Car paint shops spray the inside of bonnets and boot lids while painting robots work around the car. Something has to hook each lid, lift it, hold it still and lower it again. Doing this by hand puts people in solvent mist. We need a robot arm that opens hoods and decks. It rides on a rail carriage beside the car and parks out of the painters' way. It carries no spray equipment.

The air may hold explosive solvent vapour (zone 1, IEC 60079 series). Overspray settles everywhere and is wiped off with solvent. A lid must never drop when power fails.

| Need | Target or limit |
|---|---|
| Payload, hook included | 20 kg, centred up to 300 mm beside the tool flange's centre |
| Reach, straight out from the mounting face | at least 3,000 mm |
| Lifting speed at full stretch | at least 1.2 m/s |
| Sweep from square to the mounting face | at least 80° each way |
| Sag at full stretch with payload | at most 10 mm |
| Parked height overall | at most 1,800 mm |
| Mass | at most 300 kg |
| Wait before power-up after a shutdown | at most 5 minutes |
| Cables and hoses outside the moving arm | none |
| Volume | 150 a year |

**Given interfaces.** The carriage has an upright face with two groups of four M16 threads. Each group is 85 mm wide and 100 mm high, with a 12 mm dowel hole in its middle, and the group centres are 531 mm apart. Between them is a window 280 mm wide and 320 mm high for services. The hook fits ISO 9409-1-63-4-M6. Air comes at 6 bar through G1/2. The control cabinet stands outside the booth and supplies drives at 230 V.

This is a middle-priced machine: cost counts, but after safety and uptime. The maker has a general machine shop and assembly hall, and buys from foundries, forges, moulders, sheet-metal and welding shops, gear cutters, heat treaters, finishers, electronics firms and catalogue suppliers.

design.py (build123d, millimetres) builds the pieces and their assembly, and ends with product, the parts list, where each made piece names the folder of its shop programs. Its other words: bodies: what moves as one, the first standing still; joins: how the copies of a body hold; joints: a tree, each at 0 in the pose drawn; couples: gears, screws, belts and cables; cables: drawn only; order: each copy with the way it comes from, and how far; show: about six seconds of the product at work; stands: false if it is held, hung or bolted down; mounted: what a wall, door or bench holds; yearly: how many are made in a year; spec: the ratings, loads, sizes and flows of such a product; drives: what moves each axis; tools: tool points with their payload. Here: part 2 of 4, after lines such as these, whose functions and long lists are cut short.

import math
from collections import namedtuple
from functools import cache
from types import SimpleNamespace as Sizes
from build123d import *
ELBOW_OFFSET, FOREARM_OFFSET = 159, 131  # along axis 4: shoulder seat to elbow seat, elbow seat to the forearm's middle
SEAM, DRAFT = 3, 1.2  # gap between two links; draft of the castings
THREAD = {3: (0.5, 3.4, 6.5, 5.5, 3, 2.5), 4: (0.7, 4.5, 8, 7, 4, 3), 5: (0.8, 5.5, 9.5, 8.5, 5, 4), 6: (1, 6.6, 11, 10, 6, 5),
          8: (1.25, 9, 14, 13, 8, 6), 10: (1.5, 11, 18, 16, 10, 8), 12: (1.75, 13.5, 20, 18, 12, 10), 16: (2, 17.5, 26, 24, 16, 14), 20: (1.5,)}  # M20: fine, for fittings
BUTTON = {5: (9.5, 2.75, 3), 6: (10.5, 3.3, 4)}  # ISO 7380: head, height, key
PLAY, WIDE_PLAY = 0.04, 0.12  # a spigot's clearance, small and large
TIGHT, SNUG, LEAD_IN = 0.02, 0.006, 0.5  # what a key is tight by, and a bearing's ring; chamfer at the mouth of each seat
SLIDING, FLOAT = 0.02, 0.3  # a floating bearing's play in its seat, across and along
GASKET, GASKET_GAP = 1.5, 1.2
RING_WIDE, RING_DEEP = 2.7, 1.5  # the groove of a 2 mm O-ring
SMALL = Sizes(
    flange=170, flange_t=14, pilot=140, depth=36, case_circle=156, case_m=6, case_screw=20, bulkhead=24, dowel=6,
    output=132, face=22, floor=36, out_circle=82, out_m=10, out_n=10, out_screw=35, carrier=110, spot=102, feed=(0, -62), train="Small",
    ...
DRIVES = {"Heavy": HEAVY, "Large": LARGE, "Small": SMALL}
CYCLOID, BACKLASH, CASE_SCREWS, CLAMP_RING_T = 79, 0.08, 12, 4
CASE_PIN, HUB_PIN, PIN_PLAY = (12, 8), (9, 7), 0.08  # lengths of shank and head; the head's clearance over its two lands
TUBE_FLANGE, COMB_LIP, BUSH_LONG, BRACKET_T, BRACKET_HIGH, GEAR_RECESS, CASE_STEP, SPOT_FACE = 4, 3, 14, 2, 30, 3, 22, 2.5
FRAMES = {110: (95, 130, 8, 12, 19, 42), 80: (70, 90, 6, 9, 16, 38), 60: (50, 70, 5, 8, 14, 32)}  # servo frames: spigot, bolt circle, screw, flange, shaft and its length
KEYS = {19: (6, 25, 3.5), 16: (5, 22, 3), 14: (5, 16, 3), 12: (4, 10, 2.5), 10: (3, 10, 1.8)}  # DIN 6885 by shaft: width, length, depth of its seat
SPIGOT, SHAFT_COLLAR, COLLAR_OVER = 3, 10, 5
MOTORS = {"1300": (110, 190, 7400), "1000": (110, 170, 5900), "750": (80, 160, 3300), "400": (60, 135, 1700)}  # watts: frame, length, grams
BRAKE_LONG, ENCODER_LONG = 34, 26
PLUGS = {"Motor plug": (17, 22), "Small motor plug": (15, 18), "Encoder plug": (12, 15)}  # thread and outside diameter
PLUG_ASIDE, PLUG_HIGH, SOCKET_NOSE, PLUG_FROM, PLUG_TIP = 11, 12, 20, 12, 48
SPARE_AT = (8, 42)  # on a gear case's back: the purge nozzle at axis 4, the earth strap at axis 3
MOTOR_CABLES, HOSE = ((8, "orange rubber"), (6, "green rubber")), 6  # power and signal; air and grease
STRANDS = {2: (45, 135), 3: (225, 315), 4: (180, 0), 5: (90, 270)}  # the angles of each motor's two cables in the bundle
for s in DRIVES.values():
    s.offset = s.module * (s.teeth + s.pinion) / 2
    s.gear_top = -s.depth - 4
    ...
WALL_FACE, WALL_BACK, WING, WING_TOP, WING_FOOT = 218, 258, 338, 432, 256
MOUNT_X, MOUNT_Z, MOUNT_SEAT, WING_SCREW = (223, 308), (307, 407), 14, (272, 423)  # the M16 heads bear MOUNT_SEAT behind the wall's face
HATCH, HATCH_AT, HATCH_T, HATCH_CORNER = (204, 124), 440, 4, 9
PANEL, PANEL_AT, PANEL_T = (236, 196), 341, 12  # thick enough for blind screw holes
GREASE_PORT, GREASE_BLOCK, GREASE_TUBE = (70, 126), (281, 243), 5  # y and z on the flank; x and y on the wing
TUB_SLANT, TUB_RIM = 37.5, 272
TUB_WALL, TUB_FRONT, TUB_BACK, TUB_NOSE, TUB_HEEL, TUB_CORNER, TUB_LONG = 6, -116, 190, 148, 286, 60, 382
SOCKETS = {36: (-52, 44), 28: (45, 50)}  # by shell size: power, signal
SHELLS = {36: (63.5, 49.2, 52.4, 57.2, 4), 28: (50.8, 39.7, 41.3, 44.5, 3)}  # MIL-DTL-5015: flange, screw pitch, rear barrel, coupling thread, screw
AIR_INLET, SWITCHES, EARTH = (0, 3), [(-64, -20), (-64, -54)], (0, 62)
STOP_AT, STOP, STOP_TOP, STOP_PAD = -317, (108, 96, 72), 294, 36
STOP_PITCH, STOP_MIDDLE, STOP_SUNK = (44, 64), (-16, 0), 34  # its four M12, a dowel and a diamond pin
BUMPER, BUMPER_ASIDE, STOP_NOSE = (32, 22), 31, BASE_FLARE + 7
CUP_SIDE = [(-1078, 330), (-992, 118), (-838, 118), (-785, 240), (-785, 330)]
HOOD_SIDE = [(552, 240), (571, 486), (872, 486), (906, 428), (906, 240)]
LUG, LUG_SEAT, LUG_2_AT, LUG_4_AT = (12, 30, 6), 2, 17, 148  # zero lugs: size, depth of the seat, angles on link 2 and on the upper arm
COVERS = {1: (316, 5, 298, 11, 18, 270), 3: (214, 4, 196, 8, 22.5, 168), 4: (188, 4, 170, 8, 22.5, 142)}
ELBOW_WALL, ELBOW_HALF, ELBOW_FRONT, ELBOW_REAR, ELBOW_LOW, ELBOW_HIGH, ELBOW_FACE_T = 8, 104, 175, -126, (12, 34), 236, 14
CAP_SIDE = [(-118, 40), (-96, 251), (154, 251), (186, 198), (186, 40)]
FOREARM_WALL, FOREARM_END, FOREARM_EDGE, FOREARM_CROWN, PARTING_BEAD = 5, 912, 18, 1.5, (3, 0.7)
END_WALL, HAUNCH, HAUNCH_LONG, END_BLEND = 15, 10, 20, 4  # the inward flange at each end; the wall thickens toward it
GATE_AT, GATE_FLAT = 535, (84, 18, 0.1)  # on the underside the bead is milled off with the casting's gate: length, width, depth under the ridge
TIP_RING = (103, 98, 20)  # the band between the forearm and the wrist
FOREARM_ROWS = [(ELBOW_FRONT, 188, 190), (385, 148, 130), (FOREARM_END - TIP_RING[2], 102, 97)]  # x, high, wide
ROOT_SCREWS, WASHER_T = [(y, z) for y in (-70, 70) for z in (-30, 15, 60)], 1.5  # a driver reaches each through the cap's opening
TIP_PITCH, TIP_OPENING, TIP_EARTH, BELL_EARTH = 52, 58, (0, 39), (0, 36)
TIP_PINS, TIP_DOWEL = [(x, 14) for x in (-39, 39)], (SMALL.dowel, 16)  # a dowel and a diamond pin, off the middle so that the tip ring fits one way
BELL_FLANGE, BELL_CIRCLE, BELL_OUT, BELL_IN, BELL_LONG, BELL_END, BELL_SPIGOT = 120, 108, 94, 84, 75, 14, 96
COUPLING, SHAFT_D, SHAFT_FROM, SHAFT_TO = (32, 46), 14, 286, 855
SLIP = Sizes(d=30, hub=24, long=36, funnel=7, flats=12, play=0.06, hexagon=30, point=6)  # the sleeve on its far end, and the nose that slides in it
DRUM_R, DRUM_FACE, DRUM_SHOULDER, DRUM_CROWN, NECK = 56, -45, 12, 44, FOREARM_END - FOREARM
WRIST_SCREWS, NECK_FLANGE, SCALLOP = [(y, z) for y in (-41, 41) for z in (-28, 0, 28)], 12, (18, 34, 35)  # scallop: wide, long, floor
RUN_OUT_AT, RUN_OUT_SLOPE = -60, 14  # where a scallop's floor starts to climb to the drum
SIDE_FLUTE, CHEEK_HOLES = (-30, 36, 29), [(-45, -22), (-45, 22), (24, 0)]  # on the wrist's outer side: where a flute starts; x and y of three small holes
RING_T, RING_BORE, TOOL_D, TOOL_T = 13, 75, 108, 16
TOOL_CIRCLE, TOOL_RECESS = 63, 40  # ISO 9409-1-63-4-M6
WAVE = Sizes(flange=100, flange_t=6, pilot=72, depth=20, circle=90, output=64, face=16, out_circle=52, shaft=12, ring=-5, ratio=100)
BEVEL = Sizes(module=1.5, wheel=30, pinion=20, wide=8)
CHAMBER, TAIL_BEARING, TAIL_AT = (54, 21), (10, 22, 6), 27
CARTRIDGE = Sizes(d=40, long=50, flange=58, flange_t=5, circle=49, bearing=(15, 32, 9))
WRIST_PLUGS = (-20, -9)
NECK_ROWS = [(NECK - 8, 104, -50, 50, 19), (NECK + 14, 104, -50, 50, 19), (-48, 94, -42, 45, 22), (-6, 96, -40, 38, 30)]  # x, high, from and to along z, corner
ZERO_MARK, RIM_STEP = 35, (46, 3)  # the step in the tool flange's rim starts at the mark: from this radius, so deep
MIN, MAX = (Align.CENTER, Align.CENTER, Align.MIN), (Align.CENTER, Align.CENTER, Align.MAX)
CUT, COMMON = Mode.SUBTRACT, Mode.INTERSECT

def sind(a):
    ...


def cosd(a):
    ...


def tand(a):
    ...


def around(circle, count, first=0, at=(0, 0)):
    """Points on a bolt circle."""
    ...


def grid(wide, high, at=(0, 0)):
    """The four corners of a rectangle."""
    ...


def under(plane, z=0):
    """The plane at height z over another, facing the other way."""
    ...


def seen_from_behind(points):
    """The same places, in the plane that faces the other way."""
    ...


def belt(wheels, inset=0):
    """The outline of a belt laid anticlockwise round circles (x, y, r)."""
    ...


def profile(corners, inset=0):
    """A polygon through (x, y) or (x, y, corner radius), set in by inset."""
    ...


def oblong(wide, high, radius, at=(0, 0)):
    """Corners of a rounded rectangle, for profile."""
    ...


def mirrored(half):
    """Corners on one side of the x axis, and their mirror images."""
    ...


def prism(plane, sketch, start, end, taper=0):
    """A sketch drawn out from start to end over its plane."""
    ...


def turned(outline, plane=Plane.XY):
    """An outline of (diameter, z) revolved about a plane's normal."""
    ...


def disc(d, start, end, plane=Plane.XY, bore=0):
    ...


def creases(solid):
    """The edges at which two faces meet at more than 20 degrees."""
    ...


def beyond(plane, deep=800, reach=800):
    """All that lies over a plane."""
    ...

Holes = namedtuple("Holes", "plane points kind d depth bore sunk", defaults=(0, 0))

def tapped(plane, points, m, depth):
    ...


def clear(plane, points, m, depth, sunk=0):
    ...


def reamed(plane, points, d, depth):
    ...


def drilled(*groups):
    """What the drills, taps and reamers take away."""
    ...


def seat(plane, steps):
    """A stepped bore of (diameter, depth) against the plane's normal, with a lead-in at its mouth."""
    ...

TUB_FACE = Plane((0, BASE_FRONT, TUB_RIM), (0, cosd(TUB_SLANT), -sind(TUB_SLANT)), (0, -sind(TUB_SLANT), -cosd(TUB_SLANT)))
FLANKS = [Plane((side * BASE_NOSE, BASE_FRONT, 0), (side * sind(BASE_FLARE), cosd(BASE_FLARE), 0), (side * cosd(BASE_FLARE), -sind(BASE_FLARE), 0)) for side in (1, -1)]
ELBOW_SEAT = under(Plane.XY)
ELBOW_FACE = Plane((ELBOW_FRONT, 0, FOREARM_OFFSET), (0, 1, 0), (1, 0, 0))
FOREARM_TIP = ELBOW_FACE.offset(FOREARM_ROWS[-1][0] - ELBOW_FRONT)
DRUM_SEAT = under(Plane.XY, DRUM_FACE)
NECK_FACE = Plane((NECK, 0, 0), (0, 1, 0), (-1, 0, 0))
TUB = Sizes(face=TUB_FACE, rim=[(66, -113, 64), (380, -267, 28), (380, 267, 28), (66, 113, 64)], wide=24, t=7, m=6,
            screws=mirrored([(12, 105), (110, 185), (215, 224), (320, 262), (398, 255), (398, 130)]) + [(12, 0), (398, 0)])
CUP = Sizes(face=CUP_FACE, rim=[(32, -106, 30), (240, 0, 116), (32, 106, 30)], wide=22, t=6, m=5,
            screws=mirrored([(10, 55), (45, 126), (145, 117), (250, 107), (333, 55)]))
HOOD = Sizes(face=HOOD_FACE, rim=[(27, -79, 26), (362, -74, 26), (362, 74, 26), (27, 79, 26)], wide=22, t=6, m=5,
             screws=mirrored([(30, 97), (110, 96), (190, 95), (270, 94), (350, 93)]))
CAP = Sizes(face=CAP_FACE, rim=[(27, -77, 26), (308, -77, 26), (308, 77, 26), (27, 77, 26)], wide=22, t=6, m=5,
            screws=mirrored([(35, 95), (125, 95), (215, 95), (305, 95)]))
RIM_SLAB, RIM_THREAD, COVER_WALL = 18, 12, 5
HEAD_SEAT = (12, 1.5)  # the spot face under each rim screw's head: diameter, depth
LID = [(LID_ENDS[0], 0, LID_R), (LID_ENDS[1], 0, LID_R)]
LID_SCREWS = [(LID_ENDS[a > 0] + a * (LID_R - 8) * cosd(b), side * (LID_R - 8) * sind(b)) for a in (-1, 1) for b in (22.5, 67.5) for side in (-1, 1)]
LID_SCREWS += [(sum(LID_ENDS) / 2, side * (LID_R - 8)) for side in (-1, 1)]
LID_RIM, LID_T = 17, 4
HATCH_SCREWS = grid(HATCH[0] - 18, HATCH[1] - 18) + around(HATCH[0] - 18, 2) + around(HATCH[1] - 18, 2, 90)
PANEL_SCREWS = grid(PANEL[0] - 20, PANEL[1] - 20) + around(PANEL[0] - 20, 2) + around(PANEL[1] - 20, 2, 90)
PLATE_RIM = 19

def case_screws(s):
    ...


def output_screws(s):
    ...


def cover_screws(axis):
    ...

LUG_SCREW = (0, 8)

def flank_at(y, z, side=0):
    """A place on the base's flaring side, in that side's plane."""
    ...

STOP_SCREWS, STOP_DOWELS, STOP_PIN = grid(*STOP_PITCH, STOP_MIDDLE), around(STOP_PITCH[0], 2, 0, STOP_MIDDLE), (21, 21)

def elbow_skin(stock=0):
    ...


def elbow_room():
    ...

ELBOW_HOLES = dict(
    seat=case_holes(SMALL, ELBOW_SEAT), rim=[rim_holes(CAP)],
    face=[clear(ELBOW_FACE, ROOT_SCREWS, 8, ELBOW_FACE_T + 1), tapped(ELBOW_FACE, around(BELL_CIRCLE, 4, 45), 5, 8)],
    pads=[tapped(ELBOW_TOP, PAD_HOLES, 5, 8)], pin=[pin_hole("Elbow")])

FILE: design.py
@cache
def make_elbow_housing():
    with BuildPart() as elbow:
        add(elbow_skin())
        add(elbow_room(), mode=CUT)
        add(seat(ELBOW_SEAT, [(SMALL.pilot, SMALL.bulkhead + 1)]), mode=CUT)
        add(seat(ELBOW_FACE, [(BELL_SPIGOT, ELBOW_FACE_T + 1)]), mode=CUT)
        for groups in ELBOW_HOLES.values():
            add(drilled(*groups), mode=CUT)
    return elbow.part


# ================================================================ motor covers, each built on its gasket face
def tub_body(inset=0):
    plan = [(TUB_NOSE, TUB_FRONT, TUB_CORNER), (TUB_HEEL, TUB_BACK), (-TUB_HEEL, TUB_BACK), (-TUB_NOSE, TUB_FRONT, TUB_CORNER)]
    with BuildPart() as tub:
        add(prism(Plane.XY, profile(plan, inset - 4), TUB_RIM + 20, inset, DRAFT))
        add(beyond(Plane(TUB_FACE.from_local_coords((TUB_LONG, 0, 0)), (1, 0, 0), (0, cosd(TUB_SLANT + 3), -sind(TUB_SLANT + 3))).offset(-inset)), mode=CUT)
        fillet([e for e in creases(tub.part) if e.center().Y > 0 and e.bounding_box().size.Z > 50 and e.bounding_box().size.Y > 30], 22 - inset)
        fillet(tub.edges().group_by(Axis.Z)[0], 20 - inset)
    return tub.part


def wedge(side, half, lean, radius, inset=0):
    """A cover's side view drawn out both ways, with flanks that lean in toward its crown and rounded edges."""
    root, crown = side[0][1], side[1][1]
    ends = [(half + abs(root - crown) * 1.1 * tand(lean), 1.1 * root - 0.1 * crown), (half - abs(root - crown) * 0.1 * tand(lean), 1.1 * crown - 0.1 * root)]
    with BuildPart() as cover:
        extrude(Plane.XZ * profile(side, inset), half + 50, both=True)
        extrude(Plane.YZ * profile(ends + [(-y, z) for y, z in ends[::-1]], inset), 1200, both=True, mode=COMMON)
        fillet(cover.edges(), radius - inset)
    return cover.part


TUB.body, TUB.wall = tub_body, TUB_WALL
CUP.body, CUP.wall = lambda inset: wedge(CUP_SIDE, 92, 3, 24, inset), COVER_WALL
HOOD.body, HOOD.wall = lambda inset: wedge(HOOD_SIDE, 84, 2, 18, inset), COVER_WALL
CAP.body, CAP.wall = lambda inset: wedge(CAP_SIDE, 79, 2, 18, inset), COVER_WALL


def cover_shell(cover, stock=0):
    """A cover as cast: its outside, and its room."""
    face = cover.face.offset(GASKET_GAP)
    with BuildPart() as outside:
        add(cover.body(0).transform_shape(face.forward_transform))
        split(bisect_by=Plane.XY.offset(1), keep=Keep.TOP)
        add(prism(Plane.XY, belt(cover.rim, -stock * tand(DRAFT)), -stock, cover.t, DRAFT))
    with BuildPart() as room:
        add(cover.body(cover.wall).transform_shape(face.forward_transform))
        split(bisect_by=Plane.XY.offset(cover.t), keep=Keep.TOP)
        extrude(room.faces().sort_by(Axis.Z)[0], cover.t + stock + 1)
    return outside.part, room.part


def rim_clearance(cover):
    return clear(under(Plane.XY), cover.screws, cover.m, cover.t + 0.5)


def motor_cover(cover):
    outside, room = cover_shell(cover)
    with BuildPart() as shell:
        add(outside)
        add(room, mode=CUT)
        add(drilled(rim_clearance(cover)), mode=CUT)
        with Locations([(*place, cover.t) for place in cover.screws]):
            Cylinder(HEAD_SEAT[0] / 2, HEAD_SEAT[1], align=MAX, mode=CUT)
    return shell.part


@cache
def make_tub():
    return motor_cover(TUB)


@cache
def make_cup():
    return motor_cover(CUP)


@cache
def make_hood():
    return motor_cover(HOOD)


@cache
def make_elbow_cap():
    return motor_cover(CAP)


# ================================================================ forearm and wrist housing
def forearm_section(x, inset=0):
    """The outline at x, with a ridge and a bead along the mould's parting."""
    (x0, h0, w0), (x1, h1, w1) = FOREARM_ROWS[:2] if x < FOREARM_ROWS[1][0] else FOREARM_ROWS[1:]
    high, wide = (a + (b - a) * (x - x0) / (x1 - x0) for a, b in ((h0, h1), (w0, w1)))
    crown = high / 2 + FOREARM_CROWN
    ridge = [(crown, 0)] if inset else [(crown, PARTING_BEAD[0] / 2), (crown + PARTING_BEAD[1], 0), (crown, -PARTING_BEAD[0] / 2)]
    half = [(high / 2, wide / 2, FOREARM_EDGE), *ridge, (high / 2, -wide / 2, FOREARM_EDGE)]
    return ELBOW_FACE.offset(x - ELBOW_FRONT) * profile(half + [(-c[0], *c[1:]) for c in half[::-1]], inset)


def forearm_body(stock=0):
    root, kink, tip = (row[0] for row in FOREARM_ROWS)
    with BuildPart() as arm:
        loft([forearm_section(x) for x in (root - stock, kink, tip + stock)], ruled=True)
    return arm.part


TIP_SCREWS = grid(TIP_PITCH, TIP_PITCH)
_kink, _tip = (Vector(x, high / 2 + FOREARM_CROWN, FOREARM_OFFSET) for x, high, _ in FOREARM_ROWS[1:])
_ridge = _tip - _kink
GATE_FACE = Plane(_kink + _ridge * ((GATE_AT - _kink.X) / _ridge.X), _ridge, Vector(0, 0, 1).cross(_ridge)).offset(-GATE_FLAT[2])
FOREARM_BORES = [(under(ELBOW_FACE), BELL_FLANGE + 0.2), (FOREARM_TIP, TIP_OPENING)]
FOREARM_HOLES = [tapped(under(ELBOW_FACE), seen_from_behind(ROOT_SCREWS), 8, END_WALL + 3), tapped(FOREARM_TIP, TIP_SCREWS, 6, END_WALL + 3),
                 reamed(FOREARM_TIP, TIP_PINS, TIP_DOWEL[0], HUB_PIN[0])]


def forearm_room():
    root, kink, tip = FOREARM_ROWS[0][0] + END_WALL, FOREARM_ROWS[1][0], FOREARM_ROWS[2][0] - END_WALL
    walls = [(root, HAUNCH), (root + HAUNCH_LONG, FOREARM_WALL), (kink, FOREARM_WALL), (tip - HAUNCH_LONG, FOREARM_WALL), (tip, HAUNCH)]
    with BuildPart() as room:
        loft([forearm_section(x, wall) for x, wall in walls], ruled=True)
        fillet([edge for k in (0, -1) for edge in room.faces().sort_by(Axis.X)[k].edges()], END_BLEND)
    return room.part


@cache
def make_forearm():
    """A hollow casting in antistatic paint. Its end faces, bores and threads stay bare, and earth it to the elbow housing and the tip ring."""
    with BuildPart() as arm:
        add(forearm_body())
        add(forearm_room(), mode=CUT)
        add([seat(face, [(d, END_WALL + 1)]) for face, d in FOREARM_BORES], mode=CUT)
        with BuildSketch(GATE_FACE):
            SlotOverall(*GATE_FLAT[:2])
        extrude(amount=2 * PARTING_BEAD[1], mode=CUT)
        add(drilled(*FOREARM_HOLES), mode=CUT)
    return arm.part


TIP_FACE, TIP_SUNK, TIP_BORE = Plane.XY.offset(TIP_RING[2]), 9, CARTRIDGE.flange + 0.2
TIP_POCKET = oblong(14, 30, 6, (0, TIP_EARTH[1] - 8))  # for the earth lug
TIP_HOLES = [clear(TIP_FACE, TIP_SCREWS, 6, TIP_RING[2] + 1, TIP_SUNK), tapped(TIP_FACE, WRIST_SCREWS, 6, 15), tapped(TIP_FACE.offset(-TIP_SUNK), [TIP_EARTH], 6, TIP_RING[2] - TIP_SUNK + 2)]
TIP_PIN_HOLES = reamed(under(Plane.XY), seen_from_behind(TIP_PINS), TIP_DOWEL[0], TIP_DOWEL[1] / 2 + 1)


@cache
def make_tip_ring():
    with BuildPart() as ring:
        extrude(profile(oblong(*TIP_RING[:2], FOREARM_EDGE)), TIP_RING[2])
        add(seat(TIP_FACE, [(TIP_BORE, TIP_RING[2] + 1)]), mode=CUT)
        extrude(TIP_FACE * profile(TIP_POCKET), -TIP_SUNK, mode=CUT)
        add(drilled(*TIP_HOLES, TIP_PIN_HOLES), mode=CUT)
    return ring.part


@cache
def wrist_skin(stock=0):
    with BuildPart() as wrist:
        sections = []
        for x, high, z0, z1, corner in NECK_ROWS:
            half = [(high / 2, z0 + 1.5, corner), (high / 2, z1 - 1.5, corner)]
            sections.append(Plane.YZ.offset(x) * profile([(0, z0)] + half + [(0, z1)] + [(-y, z, r) for y, z, r in half[::-1]]))
        loft(sections, ruled=True)
        with BuildSketch(Plane.XZ):
            Polygon((0, DRUM_FACE - 3 * stock), (DRUM_R, DRUM_FACE - 3 * stock), (DRUM_R, DRUM_SHOULDER), (22, DRUM_CROWN - 1), (0, DRUM_CROWN), align=None)
            fillet(vertices().sort_by_distance((DRUM_R, DRUM_SHOULDER))[0], 24)
            fillet(vertices().sort_by_distance((22, DRUM_CROWN))[0], 20)
        revolve(axis=Axis.Z)
        add(beyond(NECK_FACE.offset(3 * stock)), mode=CUT)
    return wrist.part


def scallop(z):
    """The pocket in which a wrist screw's head lies, seen along y."""
    wide, long, _ = SCALLOP
    x = NECK + NECK_FLANGE
    return [(x, z - wide / 2, 2.6), (x + long, z - wide / 2, wide / 2 - 0.1), (x + long, z + wide / 2, wide / 2 - 0.1), (x, z + wide / 2, 2.6)]


def run_outs():
    """The cast ramps that lead each scallop out over the drum, and the flutes beside the outer cheek."""
    ramps = []
    for y, z in WRIST_SCREWS:
        side = math.copysign(1, y)
        foot = (RUN_OUT_AT, side * SCALLOP[2], z)
        groove = prism(Plane(foot, (1, 0, 0), (0, side, 0)), profile(oblong(110, SCALLOP[0] - 2, 7, (55, 0))), 0, 30, -2 * DRAFT)
        ramps.append(groove & beyond(Plane(foot, (0, 0, 1), (-sind(RUN_OUT_SLOPE), side * cosd(RUN_OUT_SLOPE), 0))))
    for side in (1, -1):
        start = (SIDE_FLUTE[0], side * SIDE_FLUTE[1], SIDE_FLUTE[2])
        walls = [(sind(RUN_OUT_SLOPE), side * cosd(RUN_OUT_SLOPE), 0), (0, side * sind(RUN_OUT_SLOPE), cosd(RUN_OUT_SLOPE)), (cosd(30), side * sind(30), 0)]
        floor, wall, end = (beyond(Plane(start, z_dir=normal), 90, 90) for normal in walls)
        ramps.append(floor & wall & end)
    return ramps


DRUM_STEPS = [(WAVE.pilot, WAVE.depth + 1), (CHAMBER[0], CHAMBER[1] - DRUM_FACE), (30, TAIL_AT - DRUM_FACE), (TAIL_BEARING[1] + SLIDING, TAIL_AT + TAIL_BEARING[2] + FLOAT - DRUM_FACE)]
TAIL_RELIEF = (16, DRUM_STEPS[-1][1] + 2)
WRIST_NOSE = Plane((DRUM_R, 0, 0), (0, 0, 1), (1, 0, 0))
WRIST_HOLES = dict(
    drum=[tapped(DRUM_SEAT, around(WAVE.circle, 8, 22.5), 4, 12)],
    neck=[clear(NECK_FACE, WRIST_SCREWS, 6, NECK_FLANGE + 1), tapped(NECK_FACE, around(CARTRIDGE.circle, 4, 45), 4, 9)],
    jig=[tapped(WRIST_NOSE, [(z, 0) for z in WRIST_PLUGS], 6, 9), Holes(WRIST_NOSE, [(z, 0) for z in WRIST_PLUGS], "plain", 3, DRUM_R - CHAMBER[0] / 2 + 1),
         Holes(Plane.XY.offset(DRUM_CROWN + 1), CHEEK_HOLES, "plain", 4, 9)])


@cache
def make_wrist_housing():
    with BuildPart() as wrist:
        add(wrist_skin())
        add([seat(DRUM_SEAT, DRUM_STEPS), disc(TAIL_RELIEF[0], -TAIL_RELIEF[1], 0, DRUM_SEAT)], mode=CUT)
        add(seat(NECK_FACE, [(CARTRIDGE.d, -NECK - 16)]), mode=CUT)
        for ramp in run_outs():
            add(ramp, mode=CUT)
        for y, z in WRIST_SCREWS:
            add(prism(Plane.XZ, profile(scallop(z)), math.copysign(SCALLOP[2], y), math.copysign(70, y)), mode=CUT)
        for groups in WRIST_HOLES.values():
            for holes in groups:
                add(drilled(holes), mode=CUT)
    return wrist.part


# ================================================================ flat covers, gaskets and small made pieces
def plate(outline, t, holes, window=None):
    """A piece cut from sheet; holes are (diameter, points)."""
    with BuildPart() as flat:
        with BuildSketch():
            add(outline)
            if window:
                add(window, mode=CUT)
            for d, points in holes:
                with Locations(*points):
                    Circle(d / 2, mode=CUT)
        extrude(amount=t)
    return flat.part


def circle(d):
    with BuildSketch() as outline:
        Circle(d / 2)
    return outline.sketch


def round_cover(axis):
    return plate(circle(COVERS[axis][0]), COVERS[axis][1], [(THREAD[6][1], cover_screws(axis))])


@cache
def make_axis_1_cover():
    return round_cover(1)


@cache
def make_axis_3_cover():
    return round_cover(3)


@cache
def make_axis_4_cover():
    return round_cover(4)


@cache
def make_axis_2_lid():
    return plate(belt(LID), LID_T, [(THREAD[5][1], LID_SCREWS)])


@cache
def make_hatch():
    return plate(profile(oblong(*HATCH, HATCH_CORNER)), HATCH_T, [(THREAD[5][1], HATCH_SCREWS)])


PANEL_OUT = Plane.XY.offset(PANEL_T)
SOCKET_SCREWS = {shell: grid(SHELLS[shell][1], SHELLS[shell][1], at) for shell, at in SOCKETS.items()}
PANEL_CUTS = [(math.ceil(SHELLS[shell][2]), [at]) for shell, at in SOCKETS.items()]
(EARTH_SCREW,) = seen_from_behind([EARTH])
PANEL_HOLES = [clear(PANEL_OUT, PANEL_SCREWS, 6, PANEL_T + 1), *(tapped(PANEL_OUT, points, SHELLS[shell][4], 7.5) for shell, points in SOCKET_SCREWS.items()),
               tapped(PANEL_OUT, SWITCHES, 10, PANEL_T + 3), tapped(PANEL_OUT, [AIR_INLET], 20, PANEL_T + 3),
               tapped(under(Plane.XY), [EARTH_SCREW], 6, 7.5)]


def panel_blank():
    return plate(profile(oblong(*PANEL, 10)), PANEL_T, PANEL_CUTS)

@cache
def make_connector_panel():
    with BuildPart() as panel:
        add(panel_blank())
        add(drilled(*PANEL_HOLES), mode=CUT)
    return panel.part


def rim_gasket(cover):
    return plate(belt(cover.rim, 1), GASKET, [(THREAD[cover.m][1], cover.screws)], belt(cover.rim, cover.wide))


def frame_gasket(size, m, screws):
    return plate(profile(oblong(*size, 10), 0.5), GASKET, [(THREAD[m][1], screws)], profile(oblong(*size, 30), PLATE_RIM))


@cache
def make_tub_gasket():
    return rim_gasket(TUB)


@cache
def make_cup_gasket():
    return rim_gasket(CUP)


@cache
def make_hood_gasket():
    return rim_gasket(HOOD)


@cache
def make_cap_gasket():
    return rim_gasket(CAP)


@cache
def make_lid_gasket():
    return plate(belt(LID, 0.5), GASKET, [(THREAD[5][1], LID_SCREWS)], belt(LID, LID_RIM))


@cache
def make_hatch_gasket():
    return frame_gasket(HATCH, 5, HATCH_SCREWS)


@cache
def make_panel_gasket():
    return frame_gasket(PANEL, 6, PANEL_SCREWS)


LUG_HOLE = clear(Plane.XY.offset(LUG[2]), [LUG_SCREW], 5, LUG[2] + 0.5)


def lug_blank():
    wide, long, t = LUG
    return plate(profile([(wide / 2, long / 2, 3), (-wide / 2, long / 2, 3), (-wide / 2, -4), (0, -long / 2, 3), (wide / 2, -4)]), t, [])


@cache
def make_zero_lug():
    with BuildPart() as lug:
        add(lug_blank())
        add(drilled(LUG_HOLE), mode=CUT)
    return lug.part


STOP_PLAN = [(STOP[0] / 2, 0), *mirrored([(STOP[0] / 2 - STOP[1] / 2 * tand(STOP_NOSE), STOP[1] / 2), (-STOP[0] / 2, STOP[1] / 2)])]
STOP_SIDES = [Plane((STOP[0] / 2 - BUMPER_ASIDE * tand(STOP_NOSE), side * BUMPER_ASIDE, STOP[2] - 18), (0, 0, 1), (cosd(STOP_NOSE), side * sind(STOP_NOSE), 0)) for side in (1, -1)]
STOP_HOLES = [clear(Plane.XY.offset(STOP[2]), STOP_SCREWS, 12, STOP[2] + 1, STOP_SUNK), reamed(under(Plane.XY), STOP_DOWELS, 12, STOP_PIN[1]), *(tapped(side, [(0, 0)], 8, 12) for side in STOP_SIDES)]


@cache
def make_stop_block():
    with BuildPart() as block:
        extrude(profile(STOP_PLAN), STOP[2])
        add(drilled(*STOP_HOLES), mode=CUT)
    return block.part


def grease_line(side):
    """The corners of a grease tube, in the base. It hugs the wall, out of link 1's way, and goes down between the mounting screws."""
    x, y, z = GREASE_BLOCK[0] + (8 if side == 0 else -8), GREASE_BLOCK[1] - 4, WING_TOP + 7
    way, front, between = 1 - 2 * side, WALL_FACE - 3.5, sum(MOUNT_X) / 2
    foot = [FLANKS[side].from_local_coords((*flank_at(*p, side), 7)) for p in ((100, 110), GREASE_PORT)]
    over_hatch = [(110, WALL_FACE - 14, z), (-110, WALL_FACE - 14, z), (-between, front, z)] * side
    corners = [(x, y, z), (x, front, z), *over_hatch, (way * between, front, 284), (way * 309, 135, 266)]
    return [Vector(c) for c in corners] + [foot[0], foot[1] + (foot[0] - foot[1]).normalized() * 9]


TUBE_BEND, TUBE_WALL = 10, 1


def bent_tube(side):
    with BuildPart() as tube:
        with BuildLine() as path:
            FilletPolyline(*grease_line(side), radius=TUBE_BEND)
        with BuildSketch(Plane(grease_line(side)[0], z_dir=(0, -1, 0))):
            Circle(GREASE_TUBE / 2)
            Circle(GREASE_TUBE / 2 - TUBE_WALL, mode=CUT)
        sweep(path=path.line)
    return tube.part


@cache
def make_near_grease_tube():
    return bent_tube(0)


@cache
def make_far_grease_tube():
    return bent_tube(1)


# ================================================================ the drives' made pieces, in the drive's frame
def half_tooth(module, teeth, radius, backlash=BACKLASH):
    """Half the angle of an involute tooth at a radius."""
    base = module * teeth / 2 * cosd(20)
    involute = lambda a: math.tan(a) - a
    return math.degrees((math.pi / 2 - backlash / module) / teeth + involute(math.radians(20)) - involute(math.acos(min(base / radius, 1))))


def gear_outline(module, teeth):
    root, tip = module * (teeth / 2 - 1.25), module * (teeth / 2 + 1)
    start = max(root + 0.3 * module, module * teeth / 2 * cosd(20))
    flank = [(r, half_tooth(module, teeth, r)) for r in (start + (tip - start) * k / 4 for k in range(5))]
    foot = flank[0][1] + math.degrees(0.15 * module / root)
    with BuildSketch() as outline:
        with BuildLine():
            for k in range(teeth):
                at = lambda r, a: (r * cosd(a + 360 * k / teeth), r * sind(a + 360 * k / teeth))
                Spline(at(root, -foot), *(at(r, -a) for r, a in flank))
                Line(at(tip, -flank[-1][1]), at(tip, flank[-1][1]))
                Spline(*(at(r, a) for r, a in flank[::-1]), at(root, foot))
                Line(at(root, foot), at(root, 360 / teeth - foot))
        make_face()
    return outline.sketch


def keyway_top(shaft):
    return shaft / 2 + KEYS[shaft][0] - KEYS[shaft][2] + 0.3


def keyway(shaft, start, end):
    """The slot in a hub, on its +x side."""
    return prism(Plane.XY, profile(grid(keyway_top(shaft), KEYS[shaft][0], (keyway_top(shaft) / 2, 0))), start, end)


def key_plane(shaft, z):
    """The floor of a shaft's keyseat, on its +x side, centred at z."""
    return Plane((shaft / 2 - KEYS[shaft][2], 0, z), (0, 0, 1), (1, 0, 0))


@cache
def make_key(shaft):
    wide, long, _ = KEYS[shaft]
    with BuildPart() as key:
        with BuildSketch():
            SlotOverall(long, wide)
        extrude(amount=wide)
    return key.part


def keyseat(shaft, z):
    wide, long, _ = KEYS[shaft]
    with BuildPart() as slot:
        with BuildSketch(key_plane(shaft, z)):
            SlotOverall(long, wide - TIGHT)
        extrude(amount=wide)
    return slot.part


def ring_groove(bore, z):
    """Round a spigot, for the 2 mm O-ring that seals it in its bore."""
    return disc(bore + 2, z - RING_WIDE / 2, z + RING_WIDE / 2, bore=bore - 2 * RING_DEEP)


def set_screw_plane(radius, z):
    return Plane((0, radius, z), (1, 0, 0), (0, 1, 0))


def pinion_blank(s):
    """Its turned outline: hub, then the toothed part."""
    od, foot, top = s.module * (s.pinion + 2), s.pinion_foot, s.gear_top
    return [(s.shaft, foot + LEAD_IN), (s.shaft + 2 * LEAD_IN, foot), (s.pinion_hub - 1, foot), (s.pinion_hub, foot + 0.5), (s.pinion_hub, s.pocket_floor + 1),
            (od, s.pocket_floor + 1), (od, top), (s.shaft, top)]


def pinion_set_screw(s):
    return tapped(set_screw_plane(s.pinion_hub / 2, s.pinion_foot + 7), [(0, 0)], 6, (s.pinion_hub - s.shaft) / 2 + 2.5)


@cache
def pinion(size):
    s = DRIVES[size]
    with BuildPart() as wheel:
        add(prism(Plane.XY, gear_outline(s.module, s.pinion), s.pocket_floor + 1, s.gear_top))
        add(turned([(0, s.pinion_foot), *pinion_blank(s)[2:5], (0, s.pocket_floor + 1)]))
        add(seat(under(Plane.XY, s.pinion_foot), [(s.shaft, 40)]), mode=CUT)
        add(keyway(s.shaft, s.pinion_foot, s.gear_top), mode=CUT)
        add(drilled(pinion_set_screw(s)), mode=CUT)
    return wheel.part


def gear_hub(s):
    """The centre gear's shoulder and bearing journal, from its toothed part down."""
    end, shoulder = s.pocket_floor - s.bearing[2], s.hub + 0.3 * (s.bearing[1] - s.hub)
    return [(round(shoulder, 1), s.gear_top - s.wide), (round(shoulder, 1), s.pocket_floor), (s.hub + 2 * SNUG, s.pocket_floor), (s.hub + 2 * SNUG, end + LEAD_IN), (s.hub - 2 * LEAD_IN, end)]


def gear_holes(s):
    return clear(under(Plane.XY, s.gear_top - s.wide), around(s.sleeve_circle, 6), s.sleeve_m, s.wide, s.sleeve_m + 0.5)


@cache
def centre_gear(size):
    s = DRIVES[size]
    with BuildPart() as wheel:
        add(prism(Plane.XY, gear_outline(s.module, s.teeth), s.gear_top - s.wide, s.gear_top))
        add(turned([(0, s.gear_top - s.wide), *gear_hub(s), (0, gear_hub(s)[-1][1])]))
        add(seat(Plane.XY.offset(s.gear_top), [(s.sleeve, GEAR_RECESS), (s.bore, 40)]), mode=CUT)
        add(drilled(gear_holes(s)), mode=CUT)
    return wheel.part


def case_outline(s):
    end, half = s.offset + s.frame / 2, s.case_half
    return mirrored([(-half, -half, s.case_corner), (s.offset - 15, -half, 40), (end, -s.frame / 2 - 1, 12)])


def case_steps(s):
    """The gear case's bores from the reducer's side: gear room, bearing, lip seal, tube."""
    bearing = -s.depth - s.pocket_floor + s.bearing[2]
    return [(s.pocket, bearing - s.bearing[2]), (s.bearing[1] + SLIDING, bearing + FLOAT), (s.seal[1], bearing + 1 + s.seal[2]), (s.tube + 3, s.case_t + 1)]


def motor_steps(s):
    return [(FRAMES[s.frame][0], SPIGOT + 1), (s.pinion_bore, s.gear_top + 0.5 - s.back)]


def case_back(s, x=0):
    return Plane((x, 0, s.back), (1, 0, 0), (0, 0, -1))


def case_groove(s):
    """Middle diameter, width and depth of the O-ring groove toward the reducer."""
    return s.pocket + 6, RING_WIDE, RING_DEEP


def gear_case_holes(s):
    _, bolts, m = FRAMES[s.frame][:3]
    back, floor = case_back(s), s.pocket_floor - s.back
    return [clear(back, grid(*s.ties), s.bolt_m, s.case_t + 1, s.bolt_m + 1), tapped(back, around(bolts, 4, 45, (s.offset, 0)), m, 2 * m + 1),
            tapped(back, [(-s.foot[0], side * s.foot[1]) for side in (1, -1)], 5, 11), tapped(back, [s.grease], 6, floor + 2),
            tapped(back, seen_from_behind([s.grease]), 12, floor + 3.5), tapped(back, [SPARE_AT], 6, 10)]


@cache
def gear_case(size):
    s = DRIVES[size]
    front, (middle, wide, deep) = Plane.XY.offset(-s.depth), case_groove(s)
    with BuildPart() as case:
        add(prism(Plane.XY, profile(case_outline(s)), s.back, -s.depth))
        add(disc(400, -CASE_STEP, 0, front, s.case_boss), mode=CUT)
        add(seat(front, case_steps(s)), mode=CUT)
        add(seat(case_back(s, s.offset), motor_steps(s)), mode=CUT)
        add(disc(middle + wide, -deep, 1, front, middle - wide), mode=CUT)
        add(drilled(*gear_case_holes(s)), mode=CUT)
    return case.part


def tube_outline(s):
    """Outside from the far end to the flange, then inside from the mouth back; the far mouth is flared for the cables."""
    top, end, od = s.floor + TUBE_FLANGE, s.back - 2, s.tube - PLAY
    return [(od - 2, end), (od, end + 3), (od, s.floor), (s.tube_flange, s.floor), (s.tube_flange, top),
            (s.comb + 5, top), (s.comb, top - 2.5), (s.comb, top - BUSH_LONG), (s.tube_bore, top - BUSH_LONG), (s.tube_bore, end + 6), (od - 3, end)]


def tube_flange_holes(s):
    return clear(Plane.XY.offset(s.floor + TUBE_FLANGE), around(s.tube_circle, 4, 45), 5, TUBE_FLANGE + 0.5)


@cache
def cable_tube(size):
    with BuildPart() as tube:
        add(turned(tube_outline(DRIVES[size])))
        add(ring_groove(DRIVES[size].tube, DRIVES[size].tube_ring), mode=CUT)
        add(drilled(tube_flange_holes(DRIVES[size])), mode=CUT)
    return tube.part


def bracket_ends(s):
    return -s.foot[0] - 10, s.comb / 2 + 5


@cache
def cable_bracket(size):
    """A bent Z that holds the cables on the axis, behind the gear case; z = 0 is its foot."""
    s, t = DRIVES[size], BRACKET_T
    a, b = bracket_ends(s)
    side = [(a, 0), (-s.leg, 0, t + t), (-s.leg, -BRACKET_HIGH + t, t), (b, -BRACKET_HIGH + t), (b, -BRACKET_HIGH), (-s.leg - t, -BRACKET_HIGH, t + t), (-s.leg - t, -t, t), (a, -t)]
    with BuildPart() as bracket:
        with BuildSketch(Plane.XZ) as bent:
            Polygon(*[c[:2] for c in side[::-1]], align=None)
            for x, z, radius in (c for c in side if len(c) > 2):
                fillet(bent.vertices().sort_by_distance((x, z))[0], radius)
        extrude(amount=s.bracket / 2, both=True)
        add(disc(s.comb, -BRACKET_HIGH - 1, -10), mode=CUT)
        add(drilled(clear(Plane.XY, [(-s.foot[0], side * s.foot[1]) for side in (1, -1)], 5, 3)), mode=CUT)
    return bracket.part


@cache
def clamp_ring(size):
    """Spreads the preload of a reducer's output screws over the casting."""
    s = DRIVES[size]
    return plate(circle(s.spot - 1), CLAMP_RING_T, [(THREAD[s.out_m][1], output_screws(s))], circle(2 * s.out_circle - s.spot + 1))


def make_heavy_clamp_ring():
    return clamp_ring("Heavy")


def make_large_clamp_ring():
    return clamp_ring("Large")


def make_small_clamp_ring():
    return clamp_ring("Small")


def make_large_pinion():
    return pinion("Large")


def make_small_pinion():
    return pinion("Small")


def make_large_centre_gear():
    return centre_gear("Large")


def make_small_centre_gear():
    return centre_gear("Small")


def make_large_gear_case():
    return gear_case("Large")


def make_small_gear_case():
    return gear_case("Small")


def make_heavy_cable_tube():
    return cable_tube("Heavy")


def make_large_cable_tube():
    return cable_tube("Large")


def make_small_cable_tube():
    return cable_tube("Small")


def make_large_cable_bracket():
    return cable_bracket("Large")


def make_small_cable_bracket():
    return cable_bracket("Small")


# ================================================================ the wrist's made pieces
BELL_T, BELL_TOP, BELL_FOOT, BELL_RING = 6, BELL_LONG + BELL_END, -11, -5
BELL_HOLES = [clear(Plane.XY.offset(BELL_T), around(BELL_CIRCLE, 4, 45), 5, BELL_T + 1), tapped(under(Plane.XY, BELL_LONG), around(FRAMES[60][1], 4, 45), 5, 9.5),
              tapped(Plane.XY.offset(BELL_TOP), [BELL_EARTH], 6, 7.5)]
BELL = [(BELL_IN, BELL_FOOT), (BELL_SPIGOT - WIDE_PLAY - 1, BELL_FOOT), (BELL_SPIGOT - WIDE_PLAY, BELL_FOOT + 0.5), (BELL_SPIGOT - WIDE_PLAY, 0), (BELL_FLANGE, 0), (BELL_FLANGE, BELL_T - 1), (BELL_FLANGE - 2, BELL_T),
        (BELL_OUT, BELL_T), (BELL_OUT, BELL_TOP - 1), (BELL_OUT - 2, BELL_TOP), (FRAMES[60][0], BELL_TOP), (FRAMES[60][0], BELL_LONG + LEAD_IN),
        (FRAMES[60][0] + 2 * LEAD_IN, BELL_LONG), (BELL_IN, BELL_LONG)]


@cache
def make_motor_bell():
    """Carries motor 5 into the forearm's root. With the motor's shaft seal it closes the purged room there."""
    with BuildPart() as bell:
        add(turned(BELL))
        add(ring_groove(BELL_SPIGOT, BELL_RING), mode=CUT)
        add(drilled(*BELL_HOLES), mode=CUT)
    return bell.part


SHAFT_LONG = SHAFT_TO - SHAFT_FROM
SHAFT_KEYS = (11, SHAFT_LONG - 11)


@cache
def make_drive_shaft():
    with BuildPart() as shaft:
        Cylinder(SHAFT_D / 2, SHAFT_LONG, align=MIN)
        add([keyseat(SHAFT_D, z) for z in SHAFT_KEYS], mode=CUT)
    return shaft.part


SLEEVE_IN = [(SHAFT_D + 2 * LEAD_IN, -SLIP.hub), (SHAFT_D, LEAD_IN - SLIP.hub), (SHAFT_D, 0), (SLIP.flats, 0), (SLIP.flats, SLIP.long - SLIP.funnel), (SLIP.flats + 2 * SLIP.funnel, SLIP.long)]
SLEEVE_SCREW = tapped(set_screw_plane(SLIP.d / 2, -SLIP.hub / 2), [(0, 0)], 6, (SLIP.d - SHAFT_D) / 2 + 2.5)


@cache
def make_slip_sleeve():
    """Fast on the long shaft. The pinion shaft's greased hexagon slides into it as the wrist goes on, and takes up the scatter of the lengths."""
    with BuildPart() as sleeve:
        add(turned([*SLEEVE_IN, (SLIP.d, SLIP.long), (SLIP.d, -SLIP.hub)]))
        with BuildSketch():
            RegularPolygon((SLIP.flats + SLIP.play) / 2, 6, major_radius=False)
        extrude(amount=SLIP.long, mode=CUT)
        add(keyway(SHAFT_D, -SLIP.hub, SLIP.long), mode=CUT)
        add(drilled(SLEEVE_SCREW), mode=CUT)
    return sleeve.part


# The pinion cartridge and its shaft stand on the wrist's neck, with z toward the elbow
PINION_HUB, PINION_NOSE, LOCKNUT = 33, 17, (25, 7)  # from the apex: the bevel pinion's back and its nose; the nut's diameter and height
_c = CARTRIDGE
CARTRIDGE_OUT = [(_c.d - PLAY - 1, -_c.long), (_c.d - PLAY, 0.5 - _c.long), (_c.d - PLAY, 0), (_c.flange, 0), (_c.flange, _c.flange_t - 1), (_c.flange - 2, _c.flange_t)]
CARTRIDGE_STEPS = [(_c.bearing[1] - 2 * SNUG, _c.bearing[2]), (_c.bearing[1] - 5, _c.long)]
CARTRIDGE_HOLES = clear(Plane.XY.offset(_c.flange_t), around(_c.circle, 4, 45), 4, _c.flange_t + 0.5)
HEXAGON_AT, CARTRIDGE_RING = _c.flange_t + 9, -12
SHAFT_POINT = HEXAGON_AT + SLIP.hexagon + SLIP.point
PINION_SHAFT = [(0, NECK + PINION_NOSE), (9, NECK + PINION_NOSE), (10, NECK + PINION_NOSE + 0.5), (10, NECK + PINION_HUB), (19.5, NECK + PINION_HUB), (19.5, -_c.long), (15 + 2 * SNUG, -_c.long),
                (15 + 2 * SNUG, _c.flange_t - 1.5), (13.4, _c.flange_t - 1.5), (13.4, _c.flange_t + 0.5), (15, _c.flange_t + 0.5), (15, HEXAGON_AT - 0.5), (SHAFT_D, HEXAGON_AT),
                (SHAFT_D, SHAFT_POINT - SLIP.point), (SHAFT_D / 2, SHAFT_POINT), (0, SHAFT_POINT)]
PINION_KEY = (10, NECK + 25)
SPACER = Sizes(d=20, bore=15.5, foot=_c.bearing[2] - _c.long, top=_c.flange_t - _c.bearing[2])
SPACER_OUT, SPACER_IN = ([(end, SPACER.foot), (d, SPACER.foot + LEAD_IN), (d, SPACER.top - LEAD_IN), (end, SPACER.top)]
                         for d, end in ((SPACER.d, SPACER.d - 2 * LEAD_IN), (SPACER.bore, SPACER.bore + 2 * LEAD_IN)))


@cache
def make_pinion_cartridge():
    with BuildPart() as sleeve:
        add(turned([(0, -_c.long), *CARTRIDGE_OUT, (0, _c.flange_t)]))
        add(seat(Plane.XY.offset(_c.flange_t), CARTRIDGE_STEPS), mode=CUT)
        add(seat(under(Plane.XY, -_c.long), CARTRIDGE_STEPS[:1]), mode=CUT)
        add(ring_groove(_c.d, CARTRIDGE_RING), mode=CUT)
        add(drilled(CARTRIDGE_HOLES), mode=CUT)
    return sleeve.part


@cache
def make_pinion_shaft():
    with BuildPart() as shaft:
        add(turned(PINION_SHAFT))
        with BuildSketch(Plane.XY.offset(HEXAGON_AT)):
            Circle(SHAFT_D)
            RegularPolygon(SLIP.flats / 2, 6, major_radius=False, mode=CUT)
        extrude(amount=SHAFT_POINT, mode=CUT)
        add(keyseat(*PINION_KEY), mode=CUT)
    return shaft.part


@cache
def make_pinion_spacer():
    """Stands between the inner rings of the two 6002, so that the locknut's force goes past their balls."""
    with BuildPart() as spacer:
        add(turned(SPACER_OUT + SPACER_IN[::-1]))
    return spacer.part


# Ring and flange stand on the drum's face, with z outward.
RING_SCREWS, RING_RECESS, TOOL_STEPS = around(WAVE.circle + 2, 4), WAVE.flange + 0.3, [(TOOL_RECESS, 6), (20, TOOL_T + 1)]
RING_HOLES = [Holes(Plane.XY.offset(RING_T), around(WAVE.circle, 8, 22.5), "plain", 8, RING_T - WAVE.flange_t + 0.5), clear(Plane.XY.offset(RING_T), RING_SCREWS, 3, RING_T - WAVE.flange_t + 0.5, 3.5)]
TOOL_BACK = RING_T + 1
TOOL_FACE = Plane.XY.offset(TOOL_BACK + TOOL_T)
TOOL_HOLES = [clear(TOOL_FACE, around(WAVE.out_circle, 8, 22.5), 5, TOOL_T - 1.5, 6), tapped(TOOL_FACE, around(TOOL_CIRCLE, 4, 45), 6, 9), reamed(TOOL_FACE, [(TOOL_CIRCLE / 2, 0)], 6, 8)]
MARK = 4  # the zero marks are shallow flutes of this cutter


def zero_mark(d):
    return around(d + MARK - 1.6, 1, ZERO_MARK)[0]


def rim_step():
    return Rot(0, 0, ZERO_MARK) * profile(oblong(24, 60, 6, (RIM_STEP[0] + 12, -30)))


@cache
def make_wrist_ring():
    with BuildPart() as ring:
        add(disc(2 * DRUM_R, 0, RING_T))
        add(seat(under(Plane.XY), [(RING_RECESS, WAVE.flange_t), (RING_BORE, RING_T + 1)]), mode=CUT)
        add(drilled(*RING_HOLES), mode=CUT)
        with Locations(zero_mark(2 * DRUM_R)):
            Cylinder(MARK / 2, RING_T, align=MIN, mode=CUT)
    return ring.part


@cache
def make_tool_flange():
    with BuildPart() as flange:
        add(turned([(0, TOOL_BACK), (TOOL_D, TOOL_BACK), (TOOL_D, TOOL_BACK + TOOL_T - 1), (TOOL_D - 2, TOOL_BACK + TOOL_T), (0, TOOL_BACK + TOOL_T)]))
        add(seat(TOOL_FACE, TOOL_STEPS), mode=CUT)
        add(seat(under(Plane.XY, TOOL_BACK), [(WAVE.output, WAVE.face - TOOL_BACK)]), mode=CUT)
        add(drilled(*TOOL_HOLES), mode=CUT)
        extrude(TOOL_FACE * rim_step(), -RIM_STEP[1], mode=CUT)
        with Locations((*zero_mark(TOOL_D), TOOL_BACK)):
            Cylinder(MARK / 2, TOOL_T, align=MIN, mode=CUT)
    return flange.part


# ================================================================ bought units
def reducer_case_holes(s):
    return [clear(Plane.XY.offset(s.flange_t), case_screws(s), s.case_m, s.flange_t + 0.5, s.case_m), reamed(under(Plane.XY), [(-s.case_circle / 2, 0)], s.dowel, CASE_PIN[1]),
            tapped(under(Plane.XY, -s.depth), grid(*s.ties), s.bolt_m, 17), tapped(under(Plane.XY, -s.depth), seen_from_behind([s.feed]), 6, 8)]


def main_bearing_places(s):
    return 19 - s.depth, s.flange_t - 14


@cache
def make_reducer_case(size):
    s = DRIVES[size]
    pilot, spigot, wall = s.pilot - WIDE_PLAY, s.pocket - WIDE_PLAY, 18 - s.depth
    with BuildPart() as case:
        add(turned([(s.sleeve + 0.2, -s.depth), (spigot - 10, -s.depth), (spigot - 10, -s.depth - 3), (spigot, -s.depth - 3), (spigot, -s.depth), (pilot - 2, -s.depth), (pilot, 1 - s.depth),
                    (pilot, -7), (s.pilot - 4.8, -7), (s.pilot - 4.8, -3), (pilot, -3), (pilot, 0), (s.flange, 0), (s.flange, s.flange_t), (s.carrier + 1, s.flange_t),
                    (s.carrier + 1, wall), (s.sleeve + 0.2, wall)]))
        add([Pos(0, 0, z) * make_main_bearing(size) for z in main_bearing_places(s)], mode=CUT)
        add(drilled(*reducer_case_holes(s)), mode=CUT)
    return case.part


@cache
def make_main_bearing(size):
    return disc(DRIVES[size].carrier + 20, 0, 11, bore=DRIVES[size].carrier + 0.06)


def output_holes(s):
    return [tapped(Plane.XY.offset(s.face), output_screws(s), s.out_m, 2 * s.out_m + 2), reamed(Plane.XY.offset(s.face), [s.dowel_at], s.dowel, HUB_PIN[1])]


@cache
def make_reducer_output(size):
    s = DRIVES[size]
    d = s.output - WIDE_PLAY
    with BuildPart() as output:
        add(turned([(s.sleeve + 0.1, 18.1 - s.depth), (s.carrier, 18.1 - s.depth), (s.carrier, s.flange_t + 0.1), (d, s.flange_t + 0.1), (d, s.face - 0.5), (d - 1, s.face),
                    (s.tube + 2, s.face), (s.tube + 0.3, s.face - 1.5), (s.tube + 0.3, s.face - 10), (s.sleeve + 0.1, s.face - 10)]))
        add(drilled(*output_holes(s)), mode=CUT)
    return output.part


def input_holes(s):
    return tapped(under(Plane.XY, s.gear_top - GEAR_RECESS), around(s.sleeve_circle, 6), s.sleeve_m, 12)


@cache
def make_reducer_input(size):
    s = DRIVES[size]
    with BuildPart() as shaft:
        add(disc(s.sleeve - PLAY, s.gear_top - GEAR_RECESS, s.face - 10.1, bore=s.bore))
        add(drilled(input_holes(s)), mode=CUT)
    return shaft.part


def motor_holes(frame):
    _, bolts, m, t, _, _ = FRAMES[frame]
    return clear(Plane.XY, around(bolts, 4, 45), m, t + 0.5)


def rotor_outline(watts):
    frame, long, _ = MOTORS[watts]
    d, end, rear = FRAMES[frame][4], FRAMES[frame][5], BRAKE_LONG + ENCODER_LONG - long
    return [(0, 8 - long), (10, 8 - long), (10, rear + 14), (frame / 2, rear + 14), (frame / 2, -24), (d + COLLAR_OVER, -24), (d + COLLAR_OVER, SHAFT_COLLAR), (d, SHAFT_COLLAR),
            (d, end - 0.5), (d - 1, end), (0, end)]


def rotor_room(watts):
    """The rotor's outline with its running clearance."""
    return turned([(d + 0.1 * bool(d), z + (0.05 if z > -25 else -0.05)) for d, z in rotor_outline(watts)])


@cache
def make_stator(watts):
    frame, long, _ = MOTORS[watts]
    spigot, _, _, t, _, _ = FRAMES[frame]
    with BuildPart() as stator:
        add(prism(Plane.XY, profile(oblong(frame, frame, frame / 11)), -t, 0))
        add(disc(frame - 2, BRAKE_LONG + ENCODER_LONG - long, -t))
        add(disc(spigot - WIDE_PLAY, 0, SPIGOT))
        add(disc(spigot + 1 + 2 * RING_WIDE, -RING_DEEP, 0, bore=spigot + 1), mode=CUT)
        add(rotor_room(watts), mode=CUT)
        add(drilled(motor_holes(frame)), mode=CUT)
    return stator.part


def motor_key_at(frame):
    return (SHAFT_COLLAR + FRAMES[frame][5]) / 2


@cache
def make_rotor(watts):
    frame = MOTORS[watts][0]
    with BuildPart() as rotor:
        add(turned(rotor_outline(watts)))
        add(keyseat(FRAMES[frame][4], motor_key_at(frame)), mode=CUT)
    return rotor.part


@cache
def make_brake(frame):
    """From the back of the stator."""
    return disc(frame - 8, -BRAKE_LONG, 0, bore=10.1)


def socket_plane(frame):
    return Plane((-frame / 2, 0, -ENCODER_LONG / 2), (0, 0, 1), (-1, 0, 0))


@cache
def make_encoder(frame):
    """From the back of the brake, with the pad for both sockets."""
    with BuildPart() as encoder:
        add(disc(0.8 * frame, -ENCODER_LONG, 0))
        add(prism(socket_plane(frame), profile(oblong(ENCODER_LONG - 4, min(4 * PLUG_ASIDE, frame - 20), 4)), -frame / 2 + 8, 0))
        add(disc(10.1, 7.9 - ENCODER_LONG, 0), mode=CUT)
    return encoder.part


PLUG_AXIS = Plane.YZ.shift_origin((0, 0, PLUG_HIGH))


@cache
def make_motor_socket(plug):
    """Angled and keyed, on a motor's pad; it takes its plug along +x."""
    m = PLUGS[plug][0]
    with BuildPart() as socket:
        Cylinder(m / 2 + 1.5, PLUG_HIGH + m / 2 + 1, align=MIN)
        add(disc(m, 0, SOCKET_NOSE, PLUG_AXIS))
    return socket.part


@cache
def make_plug(plug):
    """Straight, so that it passes the cable tubes; from its nut's mouth to its cable."""
    (m, d), deep, long = PLUGS[plug], SOCKET_NOSE - PLUG_FROM, PLUG_TIP - PLUG_FROM
    return turned([(0, deep), (m, deep), (m, 0), (d, 0), (d, long - 10), (d - 5, long), (0, long)])


@cache
def make_ring(sizes, outer):
    """A ball bearing's inner or outer ring."""
    bore, od, wide = sizes
    split = bore + 0.32 * (od - bore)
    free, seated, edge = (split + 0.06, od, od - 0.8) if outer else (split, bore, bore + 0.8)
    return turned([(free, 0), (edge, 0), (seated, 0.4), (seated, wide - 0.4), (edge, wide), (free, wide)])


@cache
def make_lip_seal(size):
    bore, od, wide = DRIVES[size].seal
    return turned([(od, 0), (od, wide), (od - 3, wide), (od - 3, 1.5), (bore + 4, 1.5), (bore + 3, wide - 1), (bore - 0.5, wide - 2), (bore + 1.5, 0)])


@cache
def make_seam_seal(size):
    """Lies round the reducer's flange, and is squeezed in the seam."""
    d = DRIVES[size].flange
    return turned([(d + 0.5, 0), (d + 15, 0), (d + 15, SEAM + 0.6), (d + 9, SEAM + 0.6), (d + 6, SEAM - 0.6), (d + 0.5, SEAM - 0.6)])


@cache
def make_o_ring(bore, cord):
    with BuildPart() as ring:
        Torus((bore + cord) / 2, cord / 2)
    return ring.part


@cache
def make_comb(d, lay, axes, wall=BRACKET_T):
    """A slit rubber grommet. The hole in a bracket or rib squeezes it on to the cables of these axes."""
    lip, t = wall / 2, wall / 2 + COMB_LIP
    with BuildPart() as comb:
        add(turned([(0, -t), (d + 1, -t), (d + 3, -lip), (d + 1, -lip), (d + 1, lip), (d + 3, lip), (d + 1, t), (0, t)]))
        with BuildSketch():
            Circle(HOSE / 2)
            for axis in axes:
                for (size, _), angle in zip(MOTOR_CABLES, STRANDS[axis]):
                    with PolarLocations(lay, 1, angle):
                        Circle(size / 2)
        extrude(amount=t, both=True, mode=CUT)
    return comb.part


@cache
def make_cable_bush(size):
    """A split sleeve that springs out in the cable tube's mouth; the bundle turns freely in it."""
    d = DRIVES[size].comb
    with BuildPart() as bush:
        add(turned([(d - 1, 0.5 - BUSH_LONG), (d + 0.3, 2 - BUSH_LONG), (d + 0.3, -2.3), (d + 4.9, 0), (d + 1.5, 0), (d - 2.7, -2.5), (d - 2.7, 0.5 - BUSH_LONG)]))
        Box(d, 2, 3 * BUSH_LONG, align=(Align.MIN, Align.CENTER, Align.CENTER), mode=CUT)
    return bush.part


WAVE_CASE_HOLES = [clear(Plane.XY.offset(WAVE.flange_t), around(WAVE.circle, 8, 22.5), 4, WAVE.flange_t + 0.5), tapped(Plane.XY.offset(WAVE.flange_t), RING_SCREWS, 3, WAVE.flange_t + 0.5)]
WAVE_OUT_HOLES = tapped(Plane.XY.offset(WAVE.face), around(WAVE.out_circle, 8, 22.5), 5, 11)
WHEEL_KEY = DRUM_FACE - 19.5


@cache
def make_circular_spline():
    w = WAVE
    with BuildPart() as case:
        add(turned([(w.shaft + 0.1, -w.depth), (w.pilot - PLAY, -w.depth), (w.pilot - PLAY, 0), (w.flange, 0), (w.flange, w.flange_t), (RING_BORE - 1, w.flange_t), (RING_BORE - 1, 12),
                    (60.1, 12), (60.1, 4 - w.depth), (w.shaft + 0.1, 4 - w.depth)]))
        add(ring_groove(w.pilot, w.ring), mode=CUT)
        add(drilled(*WAVE_CASE_HOLES), mode=CUT)
    return case.part


@cache
def make_flexspline():
    w = WAVE
    with BuildPart() as output:
        add(turned([(40.1, 4.1 - w.depth), (60, 4.1 - w.depth), (60, 12.1), (w.output - PLAY, 12.1), (w.output - PLAY, w.face), (0, w.face), (0, 3), (40.1, 3)]))
        add(drilled(WAVE_OUT_HOLES), mode=CUT)
    return output.part


@cache
def make_wave_generator():
    w, tail = WAVE, DRUM_FACE - TAIL_AT
    with BuildPart() as shaft:
        add(turned([(0, tail - TAIL_BEARING[2]), (TAIL_BEARING[0], tail - TAIL_BEARING[2]), (TAIL_BEARING[0], tail), (w.shaft, tail), (w.shaft, 4.1 - w.depth), (40, 4.1 - w.depth), (40, 2.9), (0, 2.9)]))
        add(keyseat(w.shaft, WHEEL_KEY), mode=CUT)
    return shaft.part


BEVELS = {"wheel": (BEVEL.wheel, BEVEL.pinion, WAVE.shaft, 24, TAIL_AT - 1), "pinion": (BEVEL.pinion, BEVEL.wheel, 10, 22, PINION_HUB)}  # teeth, the mate's, bore, hub, back


def bevel_set_screw(kind):
    _, _, bore, hub, back = BEVELS[kind]
    return tapped(set_screw_plane(hub / 2, back - 4.5), [(0, 0)], 4, (hub - bore) / 2 + 1)

@cache
def make_bevel(kind):
    """A stock straight bevel gear with its apex at the origin; on +x the pinion has a tooth and the wheel a gap."""
    teeth, mate, bore, hub, back = BEVELS[kind]
    m, cone = BEVEL.module, math.degrees(math.atan2(teeth, mate))
    outer = m * teeth / 2 / sind(cone)
    inner, virtual = (outer - BEVEL.wide) / outer, teeth / cosd(cone)
    on_back = lambda h: (outer * sind(cone) + h * cosd(cone), outer * cosd(cone) - h * sind(cone))
    flank = []
    for h in (-1.7 * m, -0.9 * m, -0.4 * m, 0, 0.5 * m, m):
        r, a = m * virtual / 2 + h, half_tooth(m, virtual, m * virtual / 2 + h, 0.15)
        flank.append((*on_back(r * cosd(a) - m * virtual / 2), r * sind(a)))
    section = [Vector(x, y, z) for x, z, y in flank] + [Vector(x, -y, z) for x, z, y in flank[::-1]]
    tooth = Solid.make_loft([Wire.make_polygon([p * f for p in section]) for f in (inner + 0.002, 0.998)], True)
    r, z = on_back(-1.25 * m)
    r2, z2 = on_back(-2.4 * m)
    with BuildPart() as gear:
        add(turned([(0, z2 * inner), (2 * r2 * inner, z2 * inner), (2 * r * inner, z * inner), (2 * r, z), (2 * r2, z2), (hub, z2), (hub, back), (0, back)]))
        with PolarLocations(0, teeth, 180 / teeth * (teeth > mate)):
            add(tooth)
        add(disc(bore, 0, back), mode=CUT)
        add(keyway(bore, 0, back), mode=CUT)
        add(drilled(bevel_set_screw(kind)), mode=CUT)
    return gear.part


COUPLING_SCREWS = [tapped(set_screw_plane(COUPLING[0] / 2, z), [(0, 0)], 6, (COUPLING[0] - SHAFT_D) / 2 + 1) for z in (9, COUPLING[1] - 9)]


@cache
def make_coupling():
    d, long = COUPLING
    with BuildPart() as coupling:
        add(turned([(SHAFT_D + 1, 0), (d, 0), (d, 16), (d - 3, 16), (d - 3, long - 16), (d, long - 16), (d, long), (SHAFT_D + 1, long), (SHAFT_D, long - 0.5), (SHAFT_D, 0.5)]))
        add(keyway(SHAFT_D, 0, long), mode=CUT)
        add(drilled(*COUPLING_SCREWS), mode=CUT)
    return coupling.part


@cache
def make_locknut():
    with BuildPart() as nut:
        add(turned([(15, 0), (20, 0), (LOCKNUT[0], 1.5), (LOCKNUT[0], LOCKNUT[1]), (15, LOCKNUT[1])]))
        with PolarLocations(LOCKNUT[0] / 2, 4):
            Box(4, 4, 20, mode=CUT)
    return nut.part


@cache
def make_screw(kind, m, length):
    tip = 0.6 if m > 4 else 0.12 * m
    shank = [(0, -length), (m - 2 * tip, -length), (m, tip - length), (m, 0)]
    if kind == "ISO4026":
        head, high, key = [], 0, m / 2
    elif kind == "ISO7380":
        d, high, key = BUTTON[m]
        head = [(d, 0), (d, 0.15 * high), (0.85 * d, 0.55 * high), (0.45 * d, high)]
    else:
        d, high, key = THREAD[m][3:]
        head = [(d, 0), (d, 0.9 * high), (d - 0.2 * high, high)]
    with BuildPart() as screw:
        add(turned(shank + head + [(0, high)]))
        with BuildSketch(Plane.XY.offset(high)):
            RegularPolygon(key / 2, 6, major_radius=False)
        extrude(amount=-0.55 * (high or m), mode=CUT)
    return screw.part


@cache
def make_dowel(d, long):
    return turned([(0, 0), (0.8 * d, 0), (d, 0.1 * d), (d, long - 0.1 * d), (0.8 * d, long), (0, long)])


@cache
def make_diamond_pin(d, shank, head):
    """A round shank below z = 0, and a head that is relieved along x: it bears on two lands, each a quarter of d wide."""
    tight, free = d + TIGHT, d - PIN_PLAY
    with BuildPart() as pin:
        add(turned([(0, -shank), (d - 0.4, -shank), (tight, 1 - shank), (tight, 0), (free, 0), (free, head - 1.5), (d - 1.2, head), (0, head)]))
        with BuildSketch():
            Circle(d)
            add(profile(mirrored([(-0.4 * d, d / 20), (-d / 8, d / 2), (d / 8, d / 2), (0.4 * d, d / 20)])), mode=CUT)
        extrude(amount=head, mode=CUT)
    return pin.part


@cache
def make_sealing_washer():
    return disc(16, 0, WASHER_T, bore=8.1)
